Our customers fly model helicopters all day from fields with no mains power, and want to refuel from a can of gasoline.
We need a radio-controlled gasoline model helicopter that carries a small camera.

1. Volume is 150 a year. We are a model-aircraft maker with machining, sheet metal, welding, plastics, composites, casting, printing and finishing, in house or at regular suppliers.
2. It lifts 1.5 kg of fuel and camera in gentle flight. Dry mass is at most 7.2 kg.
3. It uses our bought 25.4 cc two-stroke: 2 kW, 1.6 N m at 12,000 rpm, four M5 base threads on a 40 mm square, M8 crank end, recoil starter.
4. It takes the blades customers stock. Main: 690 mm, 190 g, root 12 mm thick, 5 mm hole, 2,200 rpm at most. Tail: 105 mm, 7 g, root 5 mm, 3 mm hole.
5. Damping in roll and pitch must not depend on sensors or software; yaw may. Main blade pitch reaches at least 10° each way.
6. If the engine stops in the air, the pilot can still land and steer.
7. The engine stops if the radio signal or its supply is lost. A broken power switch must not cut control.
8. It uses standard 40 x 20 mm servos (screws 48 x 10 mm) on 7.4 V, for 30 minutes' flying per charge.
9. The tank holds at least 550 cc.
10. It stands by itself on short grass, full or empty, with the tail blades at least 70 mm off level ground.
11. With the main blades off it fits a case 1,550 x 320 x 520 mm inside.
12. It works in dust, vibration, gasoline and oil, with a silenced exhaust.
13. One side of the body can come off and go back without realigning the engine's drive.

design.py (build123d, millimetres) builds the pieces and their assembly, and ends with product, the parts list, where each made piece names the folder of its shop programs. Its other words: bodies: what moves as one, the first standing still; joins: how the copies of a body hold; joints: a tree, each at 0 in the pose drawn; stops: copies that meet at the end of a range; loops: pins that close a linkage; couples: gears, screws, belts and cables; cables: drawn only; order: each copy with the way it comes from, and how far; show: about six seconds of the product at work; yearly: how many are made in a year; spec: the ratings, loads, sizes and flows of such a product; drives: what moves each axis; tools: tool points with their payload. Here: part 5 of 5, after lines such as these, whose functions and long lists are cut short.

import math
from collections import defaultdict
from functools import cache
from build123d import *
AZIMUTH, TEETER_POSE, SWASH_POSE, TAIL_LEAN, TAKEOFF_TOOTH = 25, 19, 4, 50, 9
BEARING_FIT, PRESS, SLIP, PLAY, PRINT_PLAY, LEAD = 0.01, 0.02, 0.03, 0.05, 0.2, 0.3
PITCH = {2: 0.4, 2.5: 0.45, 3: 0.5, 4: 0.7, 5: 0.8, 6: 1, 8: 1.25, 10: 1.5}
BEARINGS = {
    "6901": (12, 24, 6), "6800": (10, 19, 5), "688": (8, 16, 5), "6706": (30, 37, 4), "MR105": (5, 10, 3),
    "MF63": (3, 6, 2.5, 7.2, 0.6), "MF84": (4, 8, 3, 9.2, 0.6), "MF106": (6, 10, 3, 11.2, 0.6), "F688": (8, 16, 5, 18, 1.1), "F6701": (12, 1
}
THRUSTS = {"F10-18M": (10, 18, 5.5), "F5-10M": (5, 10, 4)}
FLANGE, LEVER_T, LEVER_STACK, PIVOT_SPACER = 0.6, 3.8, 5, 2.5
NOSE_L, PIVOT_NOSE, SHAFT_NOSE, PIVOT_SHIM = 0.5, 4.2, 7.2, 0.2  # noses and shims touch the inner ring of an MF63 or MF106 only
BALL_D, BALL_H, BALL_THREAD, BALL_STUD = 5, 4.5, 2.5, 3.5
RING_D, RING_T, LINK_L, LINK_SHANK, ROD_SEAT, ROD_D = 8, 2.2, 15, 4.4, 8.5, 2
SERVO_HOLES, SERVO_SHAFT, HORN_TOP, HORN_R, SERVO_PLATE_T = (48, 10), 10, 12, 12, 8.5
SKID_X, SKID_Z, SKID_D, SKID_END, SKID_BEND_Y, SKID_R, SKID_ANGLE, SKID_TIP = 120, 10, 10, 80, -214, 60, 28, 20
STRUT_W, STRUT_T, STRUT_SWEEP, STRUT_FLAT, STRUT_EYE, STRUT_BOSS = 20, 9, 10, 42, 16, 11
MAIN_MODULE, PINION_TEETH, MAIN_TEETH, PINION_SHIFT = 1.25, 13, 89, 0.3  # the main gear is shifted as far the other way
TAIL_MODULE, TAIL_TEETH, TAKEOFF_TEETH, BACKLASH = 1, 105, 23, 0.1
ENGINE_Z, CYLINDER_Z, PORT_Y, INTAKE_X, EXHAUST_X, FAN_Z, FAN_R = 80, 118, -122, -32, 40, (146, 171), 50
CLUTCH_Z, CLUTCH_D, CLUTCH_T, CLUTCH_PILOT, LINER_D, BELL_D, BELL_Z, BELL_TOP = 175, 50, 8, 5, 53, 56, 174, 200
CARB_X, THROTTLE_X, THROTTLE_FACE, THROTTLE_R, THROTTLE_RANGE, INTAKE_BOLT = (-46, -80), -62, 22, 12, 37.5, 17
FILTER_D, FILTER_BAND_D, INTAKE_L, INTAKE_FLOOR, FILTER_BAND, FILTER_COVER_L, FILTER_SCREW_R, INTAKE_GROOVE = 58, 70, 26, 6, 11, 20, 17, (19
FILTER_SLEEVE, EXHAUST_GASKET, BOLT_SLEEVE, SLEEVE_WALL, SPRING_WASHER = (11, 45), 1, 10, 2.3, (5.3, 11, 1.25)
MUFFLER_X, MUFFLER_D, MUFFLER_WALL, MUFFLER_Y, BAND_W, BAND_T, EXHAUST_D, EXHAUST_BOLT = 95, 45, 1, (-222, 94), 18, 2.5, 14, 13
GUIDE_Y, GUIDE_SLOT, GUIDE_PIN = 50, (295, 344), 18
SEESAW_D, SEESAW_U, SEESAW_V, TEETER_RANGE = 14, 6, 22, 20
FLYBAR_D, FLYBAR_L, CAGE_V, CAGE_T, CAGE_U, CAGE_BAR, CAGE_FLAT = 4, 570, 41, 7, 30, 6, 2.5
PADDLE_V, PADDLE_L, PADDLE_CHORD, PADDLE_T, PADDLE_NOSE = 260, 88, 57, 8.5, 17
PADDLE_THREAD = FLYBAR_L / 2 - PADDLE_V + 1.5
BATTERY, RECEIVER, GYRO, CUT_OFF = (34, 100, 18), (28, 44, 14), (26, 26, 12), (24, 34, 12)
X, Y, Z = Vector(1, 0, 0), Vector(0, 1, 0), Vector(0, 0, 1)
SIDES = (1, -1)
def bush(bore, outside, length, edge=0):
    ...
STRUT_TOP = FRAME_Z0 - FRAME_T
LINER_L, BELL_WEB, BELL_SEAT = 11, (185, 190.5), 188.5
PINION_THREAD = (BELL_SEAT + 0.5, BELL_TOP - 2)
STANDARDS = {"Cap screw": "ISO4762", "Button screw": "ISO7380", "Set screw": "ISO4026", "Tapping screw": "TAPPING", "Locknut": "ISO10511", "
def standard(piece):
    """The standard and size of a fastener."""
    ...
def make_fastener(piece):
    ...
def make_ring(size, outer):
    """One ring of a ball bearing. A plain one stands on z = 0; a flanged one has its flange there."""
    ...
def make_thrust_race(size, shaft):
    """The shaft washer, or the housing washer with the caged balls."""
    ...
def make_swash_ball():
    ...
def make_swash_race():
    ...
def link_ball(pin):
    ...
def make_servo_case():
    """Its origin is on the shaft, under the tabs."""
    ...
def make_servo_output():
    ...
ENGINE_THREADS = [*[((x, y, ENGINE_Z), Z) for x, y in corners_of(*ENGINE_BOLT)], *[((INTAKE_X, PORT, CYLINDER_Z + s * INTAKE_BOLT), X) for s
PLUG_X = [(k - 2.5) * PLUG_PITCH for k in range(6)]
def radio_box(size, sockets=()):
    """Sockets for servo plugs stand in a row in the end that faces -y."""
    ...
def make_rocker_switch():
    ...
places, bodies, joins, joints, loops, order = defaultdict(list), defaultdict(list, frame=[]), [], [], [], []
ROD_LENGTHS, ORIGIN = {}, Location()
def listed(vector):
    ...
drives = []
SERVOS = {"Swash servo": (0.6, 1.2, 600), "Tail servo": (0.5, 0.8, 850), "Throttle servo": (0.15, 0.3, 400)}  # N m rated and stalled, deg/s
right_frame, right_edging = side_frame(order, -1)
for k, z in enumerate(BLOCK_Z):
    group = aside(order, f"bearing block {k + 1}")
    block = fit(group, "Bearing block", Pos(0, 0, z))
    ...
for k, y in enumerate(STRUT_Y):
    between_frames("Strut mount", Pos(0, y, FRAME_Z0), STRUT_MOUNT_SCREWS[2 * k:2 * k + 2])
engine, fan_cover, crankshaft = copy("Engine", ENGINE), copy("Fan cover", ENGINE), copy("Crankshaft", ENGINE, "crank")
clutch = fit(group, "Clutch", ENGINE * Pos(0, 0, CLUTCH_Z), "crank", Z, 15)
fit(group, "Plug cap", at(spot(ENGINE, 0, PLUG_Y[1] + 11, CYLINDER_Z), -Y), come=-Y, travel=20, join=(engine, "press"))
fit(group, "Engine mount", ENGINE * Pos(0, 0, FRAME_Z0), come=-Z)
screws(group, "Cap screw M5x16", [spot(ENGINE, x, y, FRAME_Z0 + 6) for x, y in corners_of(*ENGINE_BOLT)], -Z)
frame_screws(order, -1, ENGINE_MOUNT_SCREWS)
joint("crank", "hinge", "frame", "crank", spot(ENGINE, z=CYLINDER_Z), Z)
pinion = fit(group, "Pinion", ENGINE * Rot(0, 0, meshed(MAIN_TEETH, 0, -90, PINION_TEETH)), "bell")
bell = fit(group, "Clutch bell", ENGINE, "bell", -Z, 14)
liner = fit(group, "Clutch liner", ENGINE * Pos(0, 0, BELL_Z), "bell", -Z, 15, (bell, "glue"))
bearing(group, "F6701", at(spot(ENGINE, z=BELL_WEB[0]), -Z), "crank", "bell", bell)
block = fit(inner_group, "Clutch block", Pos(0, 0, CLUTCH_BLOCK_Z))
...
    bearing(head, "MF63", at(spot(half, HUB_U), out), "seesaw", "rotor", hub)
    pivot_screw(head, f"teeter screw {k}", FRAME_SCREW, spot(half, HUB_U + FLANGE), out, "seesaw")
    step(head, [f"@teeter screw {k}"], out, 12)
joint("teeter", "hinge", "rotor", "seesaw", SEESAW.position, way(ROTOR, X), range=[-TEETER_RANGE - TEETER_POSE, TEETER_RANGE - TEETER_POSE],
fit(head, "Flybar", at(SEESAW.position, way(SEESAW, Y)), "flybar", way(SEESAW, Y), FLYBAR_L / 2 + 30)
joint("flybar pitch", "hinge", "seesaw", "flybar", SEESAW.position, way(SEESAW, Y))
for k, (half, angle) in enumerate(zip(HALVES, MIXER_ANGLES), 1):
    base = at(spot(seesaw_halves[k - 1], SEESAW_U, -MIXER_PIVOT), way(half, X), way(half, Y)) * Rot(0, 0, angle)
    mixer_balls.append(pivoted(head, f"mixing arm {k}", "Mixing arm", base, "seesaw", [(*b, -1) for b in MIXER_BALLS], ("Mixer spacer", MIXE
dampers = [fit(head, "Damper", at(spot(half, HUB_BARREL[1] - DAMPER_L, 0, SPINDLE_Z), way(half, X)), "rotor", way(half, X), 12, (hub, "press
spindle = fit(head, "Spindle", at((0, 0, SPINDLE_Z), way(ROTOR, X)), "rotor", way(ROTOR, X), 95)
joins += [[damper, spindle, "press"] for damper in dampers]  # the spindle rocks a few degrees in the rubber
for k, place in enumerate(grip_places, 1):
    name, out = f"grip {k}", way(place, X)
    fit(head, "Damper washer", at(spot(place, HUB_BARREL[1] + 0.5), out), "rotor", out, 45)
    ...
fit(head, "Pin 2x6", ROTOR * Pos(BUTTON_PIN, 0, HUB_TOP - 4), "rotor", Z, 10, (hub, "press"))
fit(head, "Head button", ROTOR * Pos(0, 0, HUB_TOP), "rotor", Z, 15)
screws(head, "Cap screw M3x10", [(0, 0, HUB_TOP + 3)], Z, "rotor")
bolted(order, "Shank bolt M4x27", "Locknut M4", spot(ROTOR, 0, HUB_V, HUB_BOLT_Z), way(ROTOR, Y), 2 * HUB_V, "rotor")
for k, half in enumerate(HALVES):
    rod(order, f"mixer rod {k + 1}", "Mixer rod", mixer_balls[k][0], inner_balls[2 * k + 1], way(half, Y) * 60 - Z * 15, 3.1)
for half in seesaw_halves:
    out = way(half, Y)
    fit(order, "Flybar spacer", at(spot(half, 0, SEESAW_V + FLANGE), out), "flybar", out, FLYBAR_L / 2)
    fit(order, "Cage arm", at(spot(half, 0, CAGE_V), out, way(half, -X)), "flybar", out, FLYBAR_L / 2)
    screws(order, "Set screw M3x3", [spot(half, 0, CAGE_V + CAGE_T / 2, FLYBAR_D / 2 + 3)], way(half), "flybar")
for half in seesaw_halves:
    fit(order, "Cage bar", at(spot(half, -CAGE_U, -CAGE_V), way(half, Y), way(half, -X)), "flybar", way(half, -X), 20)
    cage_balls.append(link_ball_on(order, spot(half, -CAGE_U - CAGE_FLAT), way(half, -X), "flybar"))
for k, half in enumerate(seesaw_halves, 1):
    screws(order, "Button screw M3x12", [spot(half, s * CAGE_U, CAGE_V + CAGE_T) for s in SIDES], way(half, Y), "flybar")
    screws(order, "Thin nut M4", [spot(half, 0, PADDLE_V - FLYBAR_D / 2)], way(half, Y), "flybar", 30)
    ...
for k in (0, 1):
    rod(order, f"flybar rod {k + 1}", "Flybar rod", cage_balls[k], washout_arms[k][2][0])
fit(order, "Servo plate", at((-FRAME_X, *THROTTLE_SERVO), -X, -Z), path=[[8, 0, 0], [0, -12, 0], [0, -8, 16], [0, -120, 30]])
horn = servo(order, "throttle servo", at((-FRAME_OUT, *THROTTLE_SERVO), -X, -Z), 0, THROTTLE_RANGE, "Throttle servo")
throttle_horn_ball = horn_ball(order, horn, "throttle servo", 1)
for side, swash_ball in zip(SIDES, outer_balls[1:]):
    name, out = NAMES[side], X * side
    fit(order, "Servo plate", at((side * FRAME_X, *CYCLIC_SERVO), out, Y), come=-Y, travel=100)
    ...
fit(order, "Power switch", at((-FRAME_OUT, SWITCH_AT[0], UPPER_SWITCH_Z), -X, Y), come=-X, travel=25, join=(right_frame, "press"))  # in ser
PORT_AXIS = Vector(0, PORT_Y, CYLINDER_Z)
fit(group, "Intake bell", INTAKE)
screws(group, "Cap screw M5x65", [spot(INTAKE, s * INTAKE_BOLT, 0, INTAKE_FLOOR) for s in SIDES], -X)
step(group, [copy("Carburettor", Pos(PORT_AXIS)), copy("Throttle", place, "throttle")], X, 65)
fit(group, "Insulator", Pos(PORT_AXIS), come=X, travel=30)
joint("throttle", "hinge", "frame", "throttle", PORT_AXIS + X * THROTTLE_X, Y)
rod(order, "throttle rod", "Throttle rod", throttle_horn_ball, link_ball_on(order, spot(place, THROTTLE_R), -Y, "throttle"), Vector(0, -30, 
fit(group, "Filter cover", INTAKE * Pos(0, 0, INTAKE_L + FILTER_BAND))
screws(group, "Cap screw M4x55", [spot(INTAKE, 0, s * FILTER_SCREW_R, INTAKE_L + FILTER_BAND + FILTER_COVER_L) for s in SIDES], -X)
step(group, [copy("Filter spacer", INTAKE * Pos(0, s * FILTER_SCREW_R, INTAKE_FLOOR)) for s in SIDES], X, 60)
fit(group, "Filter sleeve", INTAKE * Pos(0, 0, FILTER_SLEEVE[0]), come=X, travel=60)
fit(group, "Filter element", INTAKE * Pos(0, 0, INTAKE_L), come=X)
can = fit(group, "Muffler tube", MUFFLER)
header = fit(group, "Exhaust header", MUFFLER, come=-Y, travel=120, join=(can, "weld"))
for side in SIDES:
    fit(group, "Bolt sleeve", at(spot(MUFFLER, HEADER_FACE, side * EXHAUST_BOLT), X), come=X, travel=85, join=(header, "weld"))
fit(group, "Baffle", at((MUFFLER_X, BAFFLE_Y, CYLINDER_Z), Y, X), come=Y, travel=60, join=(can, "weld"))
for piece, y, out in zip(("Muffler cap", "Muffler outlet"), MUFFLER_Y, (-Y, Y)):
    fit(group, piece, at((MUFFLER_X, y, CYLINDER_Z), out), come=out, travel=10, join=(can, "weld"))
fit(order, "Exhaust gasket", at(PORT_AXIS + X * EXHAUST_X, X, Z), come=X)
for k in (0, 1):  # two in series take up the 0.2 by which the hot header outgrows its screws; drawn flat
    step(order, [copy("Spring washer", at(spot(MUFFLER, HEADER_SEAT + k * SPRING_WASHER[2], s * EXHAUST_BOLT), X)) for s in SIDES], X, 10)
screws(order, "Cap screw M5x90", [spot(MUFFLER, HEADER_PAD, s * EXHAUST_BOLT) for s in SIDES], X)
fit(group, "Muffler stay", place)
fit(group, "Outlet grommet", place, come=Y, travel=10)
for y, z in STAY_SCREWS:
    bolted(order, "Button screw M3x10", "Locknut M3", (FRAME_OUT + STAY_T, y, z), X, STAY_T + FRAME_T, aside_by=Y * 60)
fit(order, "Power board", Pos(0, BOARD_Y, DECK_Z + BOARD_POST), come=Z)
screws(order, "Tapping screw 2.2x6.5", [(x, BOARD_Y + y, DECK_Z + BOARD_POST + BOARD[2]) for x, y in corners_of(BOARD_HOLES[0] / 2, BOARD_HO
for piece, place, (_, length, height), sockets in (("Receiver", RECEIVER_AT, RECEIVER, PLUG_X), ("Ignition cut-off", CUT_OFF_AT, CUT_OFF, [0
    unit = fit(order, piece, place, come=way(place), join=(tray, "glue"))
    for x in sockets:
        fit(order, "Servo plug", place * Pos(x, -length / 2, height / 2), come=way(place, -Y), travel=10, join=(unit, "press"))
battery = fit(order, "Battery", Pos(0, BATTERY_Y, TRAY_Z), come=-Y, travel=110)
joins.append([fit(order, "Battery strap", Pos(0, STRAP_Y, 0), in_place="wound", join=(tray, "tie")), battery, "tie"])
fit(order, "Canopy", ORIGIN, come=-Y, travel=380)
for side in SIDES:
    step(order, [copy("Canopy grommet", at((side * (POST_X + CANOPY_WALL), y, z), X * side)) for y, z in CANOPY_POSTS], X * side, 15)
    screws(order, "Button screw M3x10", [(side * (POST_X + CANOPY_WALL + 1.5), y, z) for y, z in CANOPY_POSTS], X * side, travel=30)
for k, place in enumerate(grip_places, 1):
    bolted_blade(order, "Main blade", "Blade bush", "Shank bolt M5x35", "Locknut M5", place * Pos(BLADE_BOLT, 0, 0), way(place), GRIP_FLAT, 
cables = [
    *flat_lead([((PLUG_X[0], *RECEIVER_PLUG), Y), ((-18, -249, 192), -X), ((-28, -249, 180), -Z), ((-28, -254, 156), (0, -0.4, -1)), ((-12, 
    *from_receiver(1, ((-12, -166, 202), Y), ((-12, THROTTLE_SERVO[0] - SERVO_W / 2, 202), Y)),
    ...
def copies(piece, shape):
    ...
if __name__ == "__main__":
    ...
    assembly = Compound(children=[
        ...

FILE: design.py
        *copies("Swash pivot ball", make_swash_ball()),  # Swash pivot ball
        *copies("Swash pivot race", make_swash_race()),  # Swash pivot race
        *copies("Guide ball", link_ball(GUIDE_PIN)),  # Guide ball
        *copies("Bearing MF84 inner", make_ring("MF84", False)),  # Bearing MF84 inner
        *copies("Bearing MF84 outer", make_ring("MF84", True)),  # Bearing MF84 outer
        *copies("Bearing 6800 inner", make_ring("6800", False)),  # Bearing 6800 inner
        *copies("Bearing 6800 outer", make_ring("6800", True)),  # Bearing 6800 outer
        *copies("Thrust bearing F10-18M housing washer", make_thrust_race("F10-18M", False)),  # Thrust bearing F10-18M housing washer
        *copies("Thrust bearing F10-18M shaft washer", make_thrust_race("F10-18M", True)),  # Thrust bearing F10-18M shaft washer
        *copies("Throttle servo case", make_servo_case()),  # Throttle servo case
        *copies("Throttle servo output", make_servo_output()),  # Throttle servo output
        *copies("Stop switch", make_rocker_switch()),  # Stop switch
        *copies("Power switch", make_rocker_switch()),  # Power switch
        *copies("Filter sleeve", bush(2 * FILTER_SCREW_R + 8, FILTER_D - 4, FILTER_SLEEVE[1])),  # Filter sleeve
        *copies("Filter element", bush(FILTER_D - 2, FILTER_BAND_D, FILTER_BAND, 1.5)),  # Filter element
        *copies("Receiver", radio_box(RECEIVER, PLUG_X)),  # Receiver
        *copies("Ignition cut-off", radio_box(CUT_OFF, [0])),  # Ignition cut-off
        *copies("Battery", radio_box(BATTERY)),  # Battery
        *copies("Canopy grommet", bush(3, 7.6, 1.5, 0.4)),  # Canopy grommet
        *copies("Pivot shim", bush(3 + PLAY, PIVOT_NOSE, PIVOT_SHIM)),  # Pivot shim
        *copies("Spring washer", bush(*SPRING_WASHER)),  # Spring washer
        *copies("Shank bolt M3x20", make_fastener("Cap screw M3x20")),  # Shank bolt M3x20
        *copies("Shank bolt M4x27", make_fastener("Cap screw M4x27")),  # Shank bolt M4x27
        *copies("Shank bolt M5x35", make_fastener("Cap screw M5x35")),  # Shank bolt M5x35
        *copies("Button screw M3x10", make_fastener("Button screw M3x10")),  # Button screw M3x10
        *copies("Button screw M3x12", make_fastener("Button screw M3x12")),  # Button screw M3x12
        *copies("Button screw M3x16", make_fastener("Button screw M3x16")),  # Button screw M3x16
        *copies("Button screw M3x20", make_fastener("Button screw M3x20")),  # Button screw M3x20
        *copies("Button screw M3x5", make_fastener("Button screw M3x5")),  # Button screw M3x5
        *copies("Button screw M3x8", make_fastener("Button screw M3x8")),  # Button screw M3x8
        *copies("Button screw M4x8", make_fastener("Button screw M4x8")),  # Button screw M4x8
        *copies("Cap screw M3x10", make_fastener("Cap screw M3x10")),  # Cap screw M3x10
        *copies("Cap screw M3x16", make_fastener("Cap screw M3x16")),  # Cap screw M3x16
        *copies("Cap screw M3x18", make_fastener("Cap screw M3x18")),  # Cap screw M3x18
        *copies("Cap screw M3x6", make_fastener("Cap screw M3x6")),  # Cap screw M3x6
        *copies("Cap screw M3x8", make_fastener("Cap screw M3x8")),  # Cap screw M3x8
        *copies("Cap screw M4x16", make_fastener("Cap screw M4x16")),  # Cap screw M4x16
        *copies("Cap screw M4x55", make_fastener("Cap screw M4x55")),  # Cap screw M4x55
        *copies("Cap screw M5x16", make_fastener("Cap screw M5x16")),  # Cap screw M5x16
        *copies("Cap screw M5x65", make_fastener("Cap screw M5x65")),  # Cap screw M5x65
        *copies("Cap screw M5x90", make_fastener("Cap screw M5x90")),  # Cap screw M5x90
        *copies("Cap screw M6x12", make_fastener("Cap screw M6x12")),  # Cap screw M6x12
        *copies("Locknut M3", make_fastener("Locknut M3")),  # Locknut M3
        *copies("Locknut M4", make_fastener("Locknut M4")),  # Locknut M4
        *copies("Locknut M5", make_fastener("Locknut M5")),  # Locknut M5
        *copies("Pin 2x10", make_fastener("Pin 2x10")),  # Pin 2x10
        *copies("Pin 2x12", make_fastener("Pin 2x12")),  # Pin 2x12
        *copies("Pin 2x30", make_fastener("Pin 2x30")),  # Pin 2x30
        *copies("Pin 2x6", make_fastener("Pin 2x6")),  # Pin 2x6
        *copies("Pin 2x8", make_fastener("Pin 2x8")),  # Pin 2x8
        *copies("Set screw M3x3", make_fastener("Set screw M3x3")),  # Set screw M3x3
        *copies("Set screw M3x4", make_fastener("Set screw M3x4")),  # Set screw M3x4
        *copies("Set screw M3x6", make_fastener("Set screw M3x6")),  # Set screw M3x6
        *copies("Set screw M4x5", make_fastener("Set screw M4x5")),  # Set screw M4x5
        *copies("Stud M2x12", make_fastener("Stud M2x12")),  # Stud M2x12
        *copies("Tapping screw 2.2x6.5", make_fastener("Tapping screw 2.2x6.5")),  # Tapping screw 2.2x6.5
        *copies("Tapping screw 2.2x9.5", make_fastener("Tapping screw 2.2x9.5")),  # Tapping screw 2.2x9.5
        *copies("Tapping screw 2.9x13", make_fastener("Tapping screw 2.9x13")),  # Tapping screw 2.9x13
        *copies("Tapping screw 2.9x25", make_fastener("Tapping screw 2.9x25")),  # Tapping screw 2.9x25
        *copies("Tapping screw 2.9x9.5", make_fastener("Tapping screw 2.9x9.5")),  # Tapping screw 2.9x9.5
        *copies("Thin nut M4", make_fastener("Thin nut M4")),  # Thin nut M4
        *copies("Washer M3", make_fastener("Washer M3")),  # Washer M3
        *copies("Washer M4", make_fastener("Washer M4")),  # Washer M4
    ])


# ---------------------------------------------------------------- the product

def made(material, finish, *names):
    return {name: {"folder": name.lower().replace("-", "").replace(" ", "_"), "material": material, "finish": finish} for name in names}


def thread(male, d, start, end):
    return {"male": male, "d": d, "pitch": PITCH[d], "from": listed(start), "to": listed(end)}


def bought(name, finish, material, grams=None, threads=None):
    return {"bought": name, "finish": finish, "material": material, **({"grams": grams} if grams else {}), **({"threads": threads} if threads else {})}


ENGINE_NAME, CARB_NAME = "two-stroke gasoline engine 25.4 cc 2 kW, with magneto and fan", "diaphragm carburettor with fuel pump"
PIVOT_NAME = "spherical plain bearing GE12C, 12 x 22 x 10"
ROD_THREAD, FLYBAR_THREAD = LINK_L - ROD_SEAT + 1, FLYBAR_L / 2 - PADDLE_V + 4
SHANK_BOLTS = [(3, 20, 13.5), (4, 27, 18.5), (5, 35, 24)]  # size, length and plain shank, which passes both shear planes
STUD = [thread(True, BALL_THREAD, (0, 0, 0), (0, 0, -BALL_STUD))]

pieces = {
    **made("aluminium 7075-T6", "aluminium", "Rotor hub", "Main grip", "Grip arm", "Tail grip", "Take-off pinion"),
    **made("aluminium 6061-T6", "aluminium", "Bearing block", "Clutch block", "Engine mount", "Strut mount", "Frame spacer", "Canopy post", "Clutch bell", "Freewheel hub", "Shaft collar", "Head button", "Seesaw", "Mixing arm",
           "Mixer spacer", "Flybar spacer", "Cage arm", "Cage bar", "Washout base", "Washout arm", "Swash inner ring", "Swash outer ring", "Bellcrank", "Elevator lever", "Torque tube", "Tail case", "Tail plate", "Tail spacer",
           "Pitch yoke", "Slider ring", "Tail bellcrank", "Intake bell", "Filter cover", "Filter spacer", "Exhaust header", "Bolt sleeve", "Muffler tube", "Muffler cap", "Muffler outlet", "Baffle", "Take-off housing"),
    **made("aluminium 6061-T6", "black anodised", "Side frame", "Bottom plate", "Vertical fin", "Boom", "Skid", "Skid cap", "Brace", "Pushrod sleeve", "Washout link", "Elevator link", "Tail link"),
    **made("aluminium 5052-H32", "black anodised", "Muffler stay"),
    **made("hardened shaft steel", "steel", "Spindle"),  # sold ground to h6, with a soft core that takes its threads
    **made("alloy steel 42CrMo4", "steel", "Main shaft", "Take-off shaft", "Tail shaft"),  # drilled first, then ground
    **made("alloy steel 42CrMo4", "blackened steel", "Pinion", "Clutch", "Tail hub"),
    **made("case-hardening steel 16MnCr5", "steel", "Freewheel sleeve"),
    **made("stainless steel 303", "stainless steel", "Cross shaft", "Spindle washer", "Blade bush", "Tail blade bush"),
    **made("stainless steel 304", "stainless steel", "Flybar", *ROD_LENGTHS),
    **made("brass C360", "brass", "Slider sleeve", "Pivot spacer", "Damper washer", "Thrust spacer", "Paddle weight"),
    **made("phosphor bronze", "bronze", "Freewheel bush"),
    **made("phenolic laminate", "#1c1d1f plastic", "Horizontal fin", "Gyro shelf", "Clutch liner"),
    **made("acetal (POM)", "white plastic", "Main gear", "Tail drive gear", "Shaft bevel", "Tube bevel"),
    **made("PA12", "black plastic", "Strut", "Radio tray", "Servo mount", "Servo plate", "Swash guide", "Boom mount left", "Boom mount right", "Fin saddle", "Brace clamp", "Brace end"),
    **made("PA12", "white plastic", "Rod guide", "Brace bridge"),
    **made("PA12", "white paint", "Paddle"),
    **made("PP", "white plastic", "Canopy"),
    **made("HDPE", "#c9c09a plastic", "Tank"),
    **made("rubber NBR", "black rubber", "Damper", "Bearing holder", "Tank edging left", "Tank edging right"),
    **made("rubber EPDM", "#4f86e0 rubber", "Skid stop"),
    **made("FR4", "green", "Power board"),

    **{name: {"bought": " ".join(standard(name))} for name in places if name.rpartition(" ")[0] in STANDARDS},
    **{f"Bearing {size} {ring}": {"bought": "BEARING " + size} for size in ("6901", "6800", "688") for ring in ("inner", "outer")},
    **{f"Bearing {size} {ring}": bought(f"ball bearing {size}{'' if size == 'MR105' else 'ZZ'}, {' x '.join(map(str, BEARINGS[size][:3]))}", "steel", "bearing steel 100Cr6") for size in list(BEARINGS)[3:] for ring in ("inner", "outer")},
    **{f"Thrust bearing {size} {race} washer": bought(f"thrust ball bearing {size}", "steel", "bearing steel 100Cr6") for size in THRUSTS for race in ("housing", "shaft")},
    **{f"Shank bolt M{d}x{length}": bought(f"rotor bolt M{d} x {length}, class 12.9, with a plain shank of {plain}", "blackened steel", "alloy steel 42CrMo4", threads=[thread(True, d, (0, 0, -plain), (0, 0, -length))]) for d, length, plain in SHANK_BOLTS},
    "Main blade": bought("carbon rotor blade 690 mm, nose-weighted, root 12 with a bushed 5 mm hole, sold in balanced pairs for 2200 rpm", "white paint", "carbon fibre", 190),
    "Tail blade": bought("carbon tail rotor blade 105 mm, root 5 with a bushed 3 mm hole, sold in balanced pairs", "white paint", "carbon fibre", 7),
    "Pivot shim": bought("shim ring 3 x 4.2 x 0.2", "steel", "stainless steel 304"),
    "Spring washer": bought("conical spring washer DIN 6796, 5.3 x 11", "blackened steel", "spring steel"),
    "Outlet grommet": bought("silicone grommet 14 x 18 for 2 mm sheet, 250 C", "black rubber", "silicone"),
    "Freewheel": bought("drawn cup roller clutch HF1616, 16 x 22 x 16, 20 N m", "steel", "bearing steel 100Cr6", 14),
    "Swash pivot ball": bought(PIVOT_NAME, "steel", "bearing steel 100Cr6"),
    "Swash pivot race": bought(PIVOT_NAME, "steel", "bearing steel 100Cr6"),
    "Thrust shim": bought("shim ring 8 x 10 x 0.5", "steel", "stainless steel 304"),
    "Link ball": bought("link ball 5 mm with M2.5 stud", "stainless steel", "stainless steel 303", threads=STUD),
    "Guide ball": bought("link ball 5 mm with M2.5 stud and guide pin", "stainless steel", "stainless steel 303", threads=STUD),
    "Ball link": bought("snap-on nylon ball link 5 mm for M2 rod", "black plastic", "PA6", threads=[thread(False, ROD_D, (LINK_L, 0, 0), (LINK_L - ROD_THREAD, 0, 0))]),
    "Ball socket": bought("snap-on nylon ball socket 5 x 8", "black plastic", "PA6"),
    "Servo plug": bought("servo plug, 3 poles, keyed", "black plastic", "PA6"),
    "Engine": bought(ENGINE_NAME, "aluminium", "aluminium A380", 820, [thread(False, 5, point, Vector(point) + along * 12) for point, along in ENGINE_THREADS]),
    "Fan cover": bought(ENGINE_NAME, "black plastic", "PA6-GF30", 330),
    "Crankshaft": bought(ENGINE_NAME, "steel", "alloy steel 42CrMo4", 170, [thread(True, 8, (0, 0, CLUTCH_Z), (0, 0, CLUTCH_Z + CLUTCH_T))]),
    "Recoil starter": bought("recoil starter for 26 cc engines", "black plastic", "PA6-GF30", 120),
    "Plug cap": bought("screened spark plug cap", "black rubber", "silicone", 8),
    "Insulator": bought("carburettor insulator with its gaskets, for 26 cc engines", "black plastic", "bakelite"),
    "Carburettor": bought(CARB_NAME, "aluminium", "aluminium A380", 100),
    "Throttle": bought(CARB_NAME, "brass", "brass C360", 8, [thread(False, BALL_THREAD, (THROTTLE_R, 0, 0), (THROTTLE_R, 0, -LEVER_T))]),
    "Filter element": bought("air filter element 70 x 56 x 11", "black rubber", "foam", 5),
    "Filter sleeve": bought("air filter foam sleeve 54 x 42 x 45", "black rubber", "foam", 2),
    "Exhaust gasket": bought("soft copper exhaust gasket, bolts 26 apart", "copper", "copper"),
    "Tank grommet": bought("fuel tank grommet 7 x 9", "black rubber", "rubber NBR"),
    "Fuel pickup": bought("tank nipple with gasoline hose and weighted felt filter", "brass", "brass C360", 9),
    "Tank nipple": bought("tank nipple for 3 mm hose", "brass", "brass C360"),
    "Filler cap": bought("push-on cap for 4 mm nipples", "black rubber", "rubber NBR"),
    "Battery": bought("lithium polymer battery 2S 7.4 V 2600 mAh 20C with 25 A protection circuit, thermistor and XT30 lead", "#30343c plastic", "PVC", 125),
    "Cable clip": bought("self-adhesive cable clip", "black plastic", "PA6"),
    "Battery strap": bought("hook and loop strap 14 mm", "black fabric", "fabric"),
    "Receiver": bought("radio receiver 2.4 GHz, 6 channels, 4 to 8.4 V, with a 20 A servo bus and XT30 lead", "#30343c plastic", "ABS", 24),
    "Ignition cut-off": bought("opto-isolated magneto kill switch for a radio channel, 4 to 8.4 V, earths the coil when unpowered", "#30343c plastic", "ABS", 14),
    "Gyro": bought("heading-hold gyro, 4 to 8.4 V", "#30343c plastic", "ABS", 14),
    "Power switch": {"bought": "SWITCH rocker"},
    "Stop switch": {"bought": "SWITCH rocker"},
    "Canopy grommet": bought("rubber washer 3 x 7.6 x 1.5", "black rubber", "rubber NBR"),
}
for kind, (_, stalled, speed) in SERVOS.items():
    name = f"high-voltage digital servo, standard 40 x 20, 6 to 8.4 V, {stalled} N m and {60 / speed:.2f} s for 60 deg at 7.4 V"
    pieces[kind + " case"] = bought(name, "black plastic", "PA6-GF30", 50 if stalled > 0.5 else 35)
    pieces[kind + " output"] = bought(name, "aluminium", "aluminium 6061-T6", 5, [thread(False, BALL_THREAD, (0, s * HORN_R, HORN_TOP), (0, s * HORN_R, HORN_TOP - LEVER_T)) for s in SIDES])
for name, d, length, run in [("Flybar", FLYBAR_D, FLYBAR_L, FLYBAR_THREAD), *[(name, ROD_D, length, ROD_THREAD) for name, length in ROD_LENGTHS.items()]]:
    pieces[name]["threads"] = [thread(True, d, (0, 0, s * length / 2), (0, 0, s * (length / 2 - run))) for s in SIDES]
pieces["Paddle"]["threads"] = [thread(False, FLYBAR_D, (0, 0, 0), (0, PADDLE_THREAD, 0))]
pieces["Strut"]["threads"] = [thread(False, 3, (s * (SKID_X + STRUT_BOSS), -STRUT_SWEEP, SKID_Z), (s * (SKID_X + SKID_D / 2), -STRUT_SWEEP, SKID_Z)) for s in SIDES]
pieces["Pinion"]["threads"] = [thread(True, 8, *((0, 0, z) for z in PINION_THREAD))]
pieces["Clutch bell"]["threads"] = [thread(False, 8, (0, 0, BELL_SEAT), (0, 0, BELL_TOP))]

ENGINE_RPM, ENGINE_TORQUE, REDUCTION = 12000, 1.6, MAIN_TEETH / PINION_TEETH
drives.append({"joint": "main rotor", "by": [engine, crankshaft], "rated": round(ENGINE_TORQUE * REDUCTION * 0.9, 1), "peak": round(ENGINE_TORQUE * REDUCTION, 1), "speed": round(6 * ENGINE_RPM / REDUCTION)})

product = {
    "name": "Gasoline RC helicopter",
    "yearly": 150,
    "pieces": pieces,
    "bodies": dict(bodies),
    "joins": joins,
    "joints": joints,
    "loops": loops,
    "stops": [{"joint": "teeter", "at": s * TEETER_RANGE - TEETER_POSE, "between": [seesaw, hub]} for s in SIDES],
    "couples": [
        {"follows": "main gear", "drive": "main rotor", "ratio": 1, "between": [freewheel, freewheel_sleeve], "friction": True},
        {"follows": "bell", "drive": "main gear", "ratio": REDUCTION, "between": [pinion, main_gear]},
        {"follows": "crank", "drive": "bell", "ratio": 1, "between": [clutch, liner], "friction": True},
        {"follows": "take-off", "drive": "main rotor", "ratio": TAIL_TEETH / TAKEOFF_TEETH, "between": [takeoff_pinion, tail_gear]},
        {"follows": "torque tube", "drive": "take-off", "ratio": -1, "between": [front_bevel, takeoff_bevel]},
        {"follows": "tail rotor", "drive": "torque tube", "ratio": 1, "between": [tail_bevel, rear_bevel]},
    ],
    "drives": drives,
    "tools": [{"on": "Bottom plate-1", "at": [0, 0, STRUT_TOP], "payload_kg": 1.5}],  # fuel and a camera: an estimate
    # The receiver feeds and commands the ignition cut-off, the throttle, right, left and elevator servos and the gyro; the gyro feeds and commands the tail servo.
    # A servo takes about 0.7 A in flight and 2.5 A stalled, through its own 3 A plug: 12.5 A for all five.
    # The magneto feeds the spark plug. The cut-off earths its coil through two short cores, unless it has power, a run signal from the transmitter, and the stop switch in its 7.4 V loop closed; the rotors then coast on the freewheel.
    "cables": cables,
    "order": order,
    "show": [
        {"move": {"throttle servo": 35, "teeter": -TEETER_POSE}, "seconds": 0.8},
        {"move": {"main rotor": 360, "left servo": -29.5, "right servo": 29.5, "elevator servo": 29.5}, "seconds": 1.6, "steady": True},
        {"move": {"main rotor": 720, "elevator servo": 8, "left servo": -14, "right servo": 14, "tail servo": 18}, "seconds": 1.6, "steady": True},
        {"move": {"main rotor": 1080, "left servo": 0, "right servo": 16, "tail servo": -18}, "seconds": 1.6, "steady": True},
    ],
    "spec": {
        "grams": 5800,
        "volts": 7.4,
        "flows": [{"of": "exhaust gas", "bar": 0.1, "in": listed(PORT_AXIS + X * (EXHAUST_X + 2)), "out": [MUFFLER_X, MUFFLER_Y[1] + 28, CYLINDER_Z], "bore": 9}],
    },
}
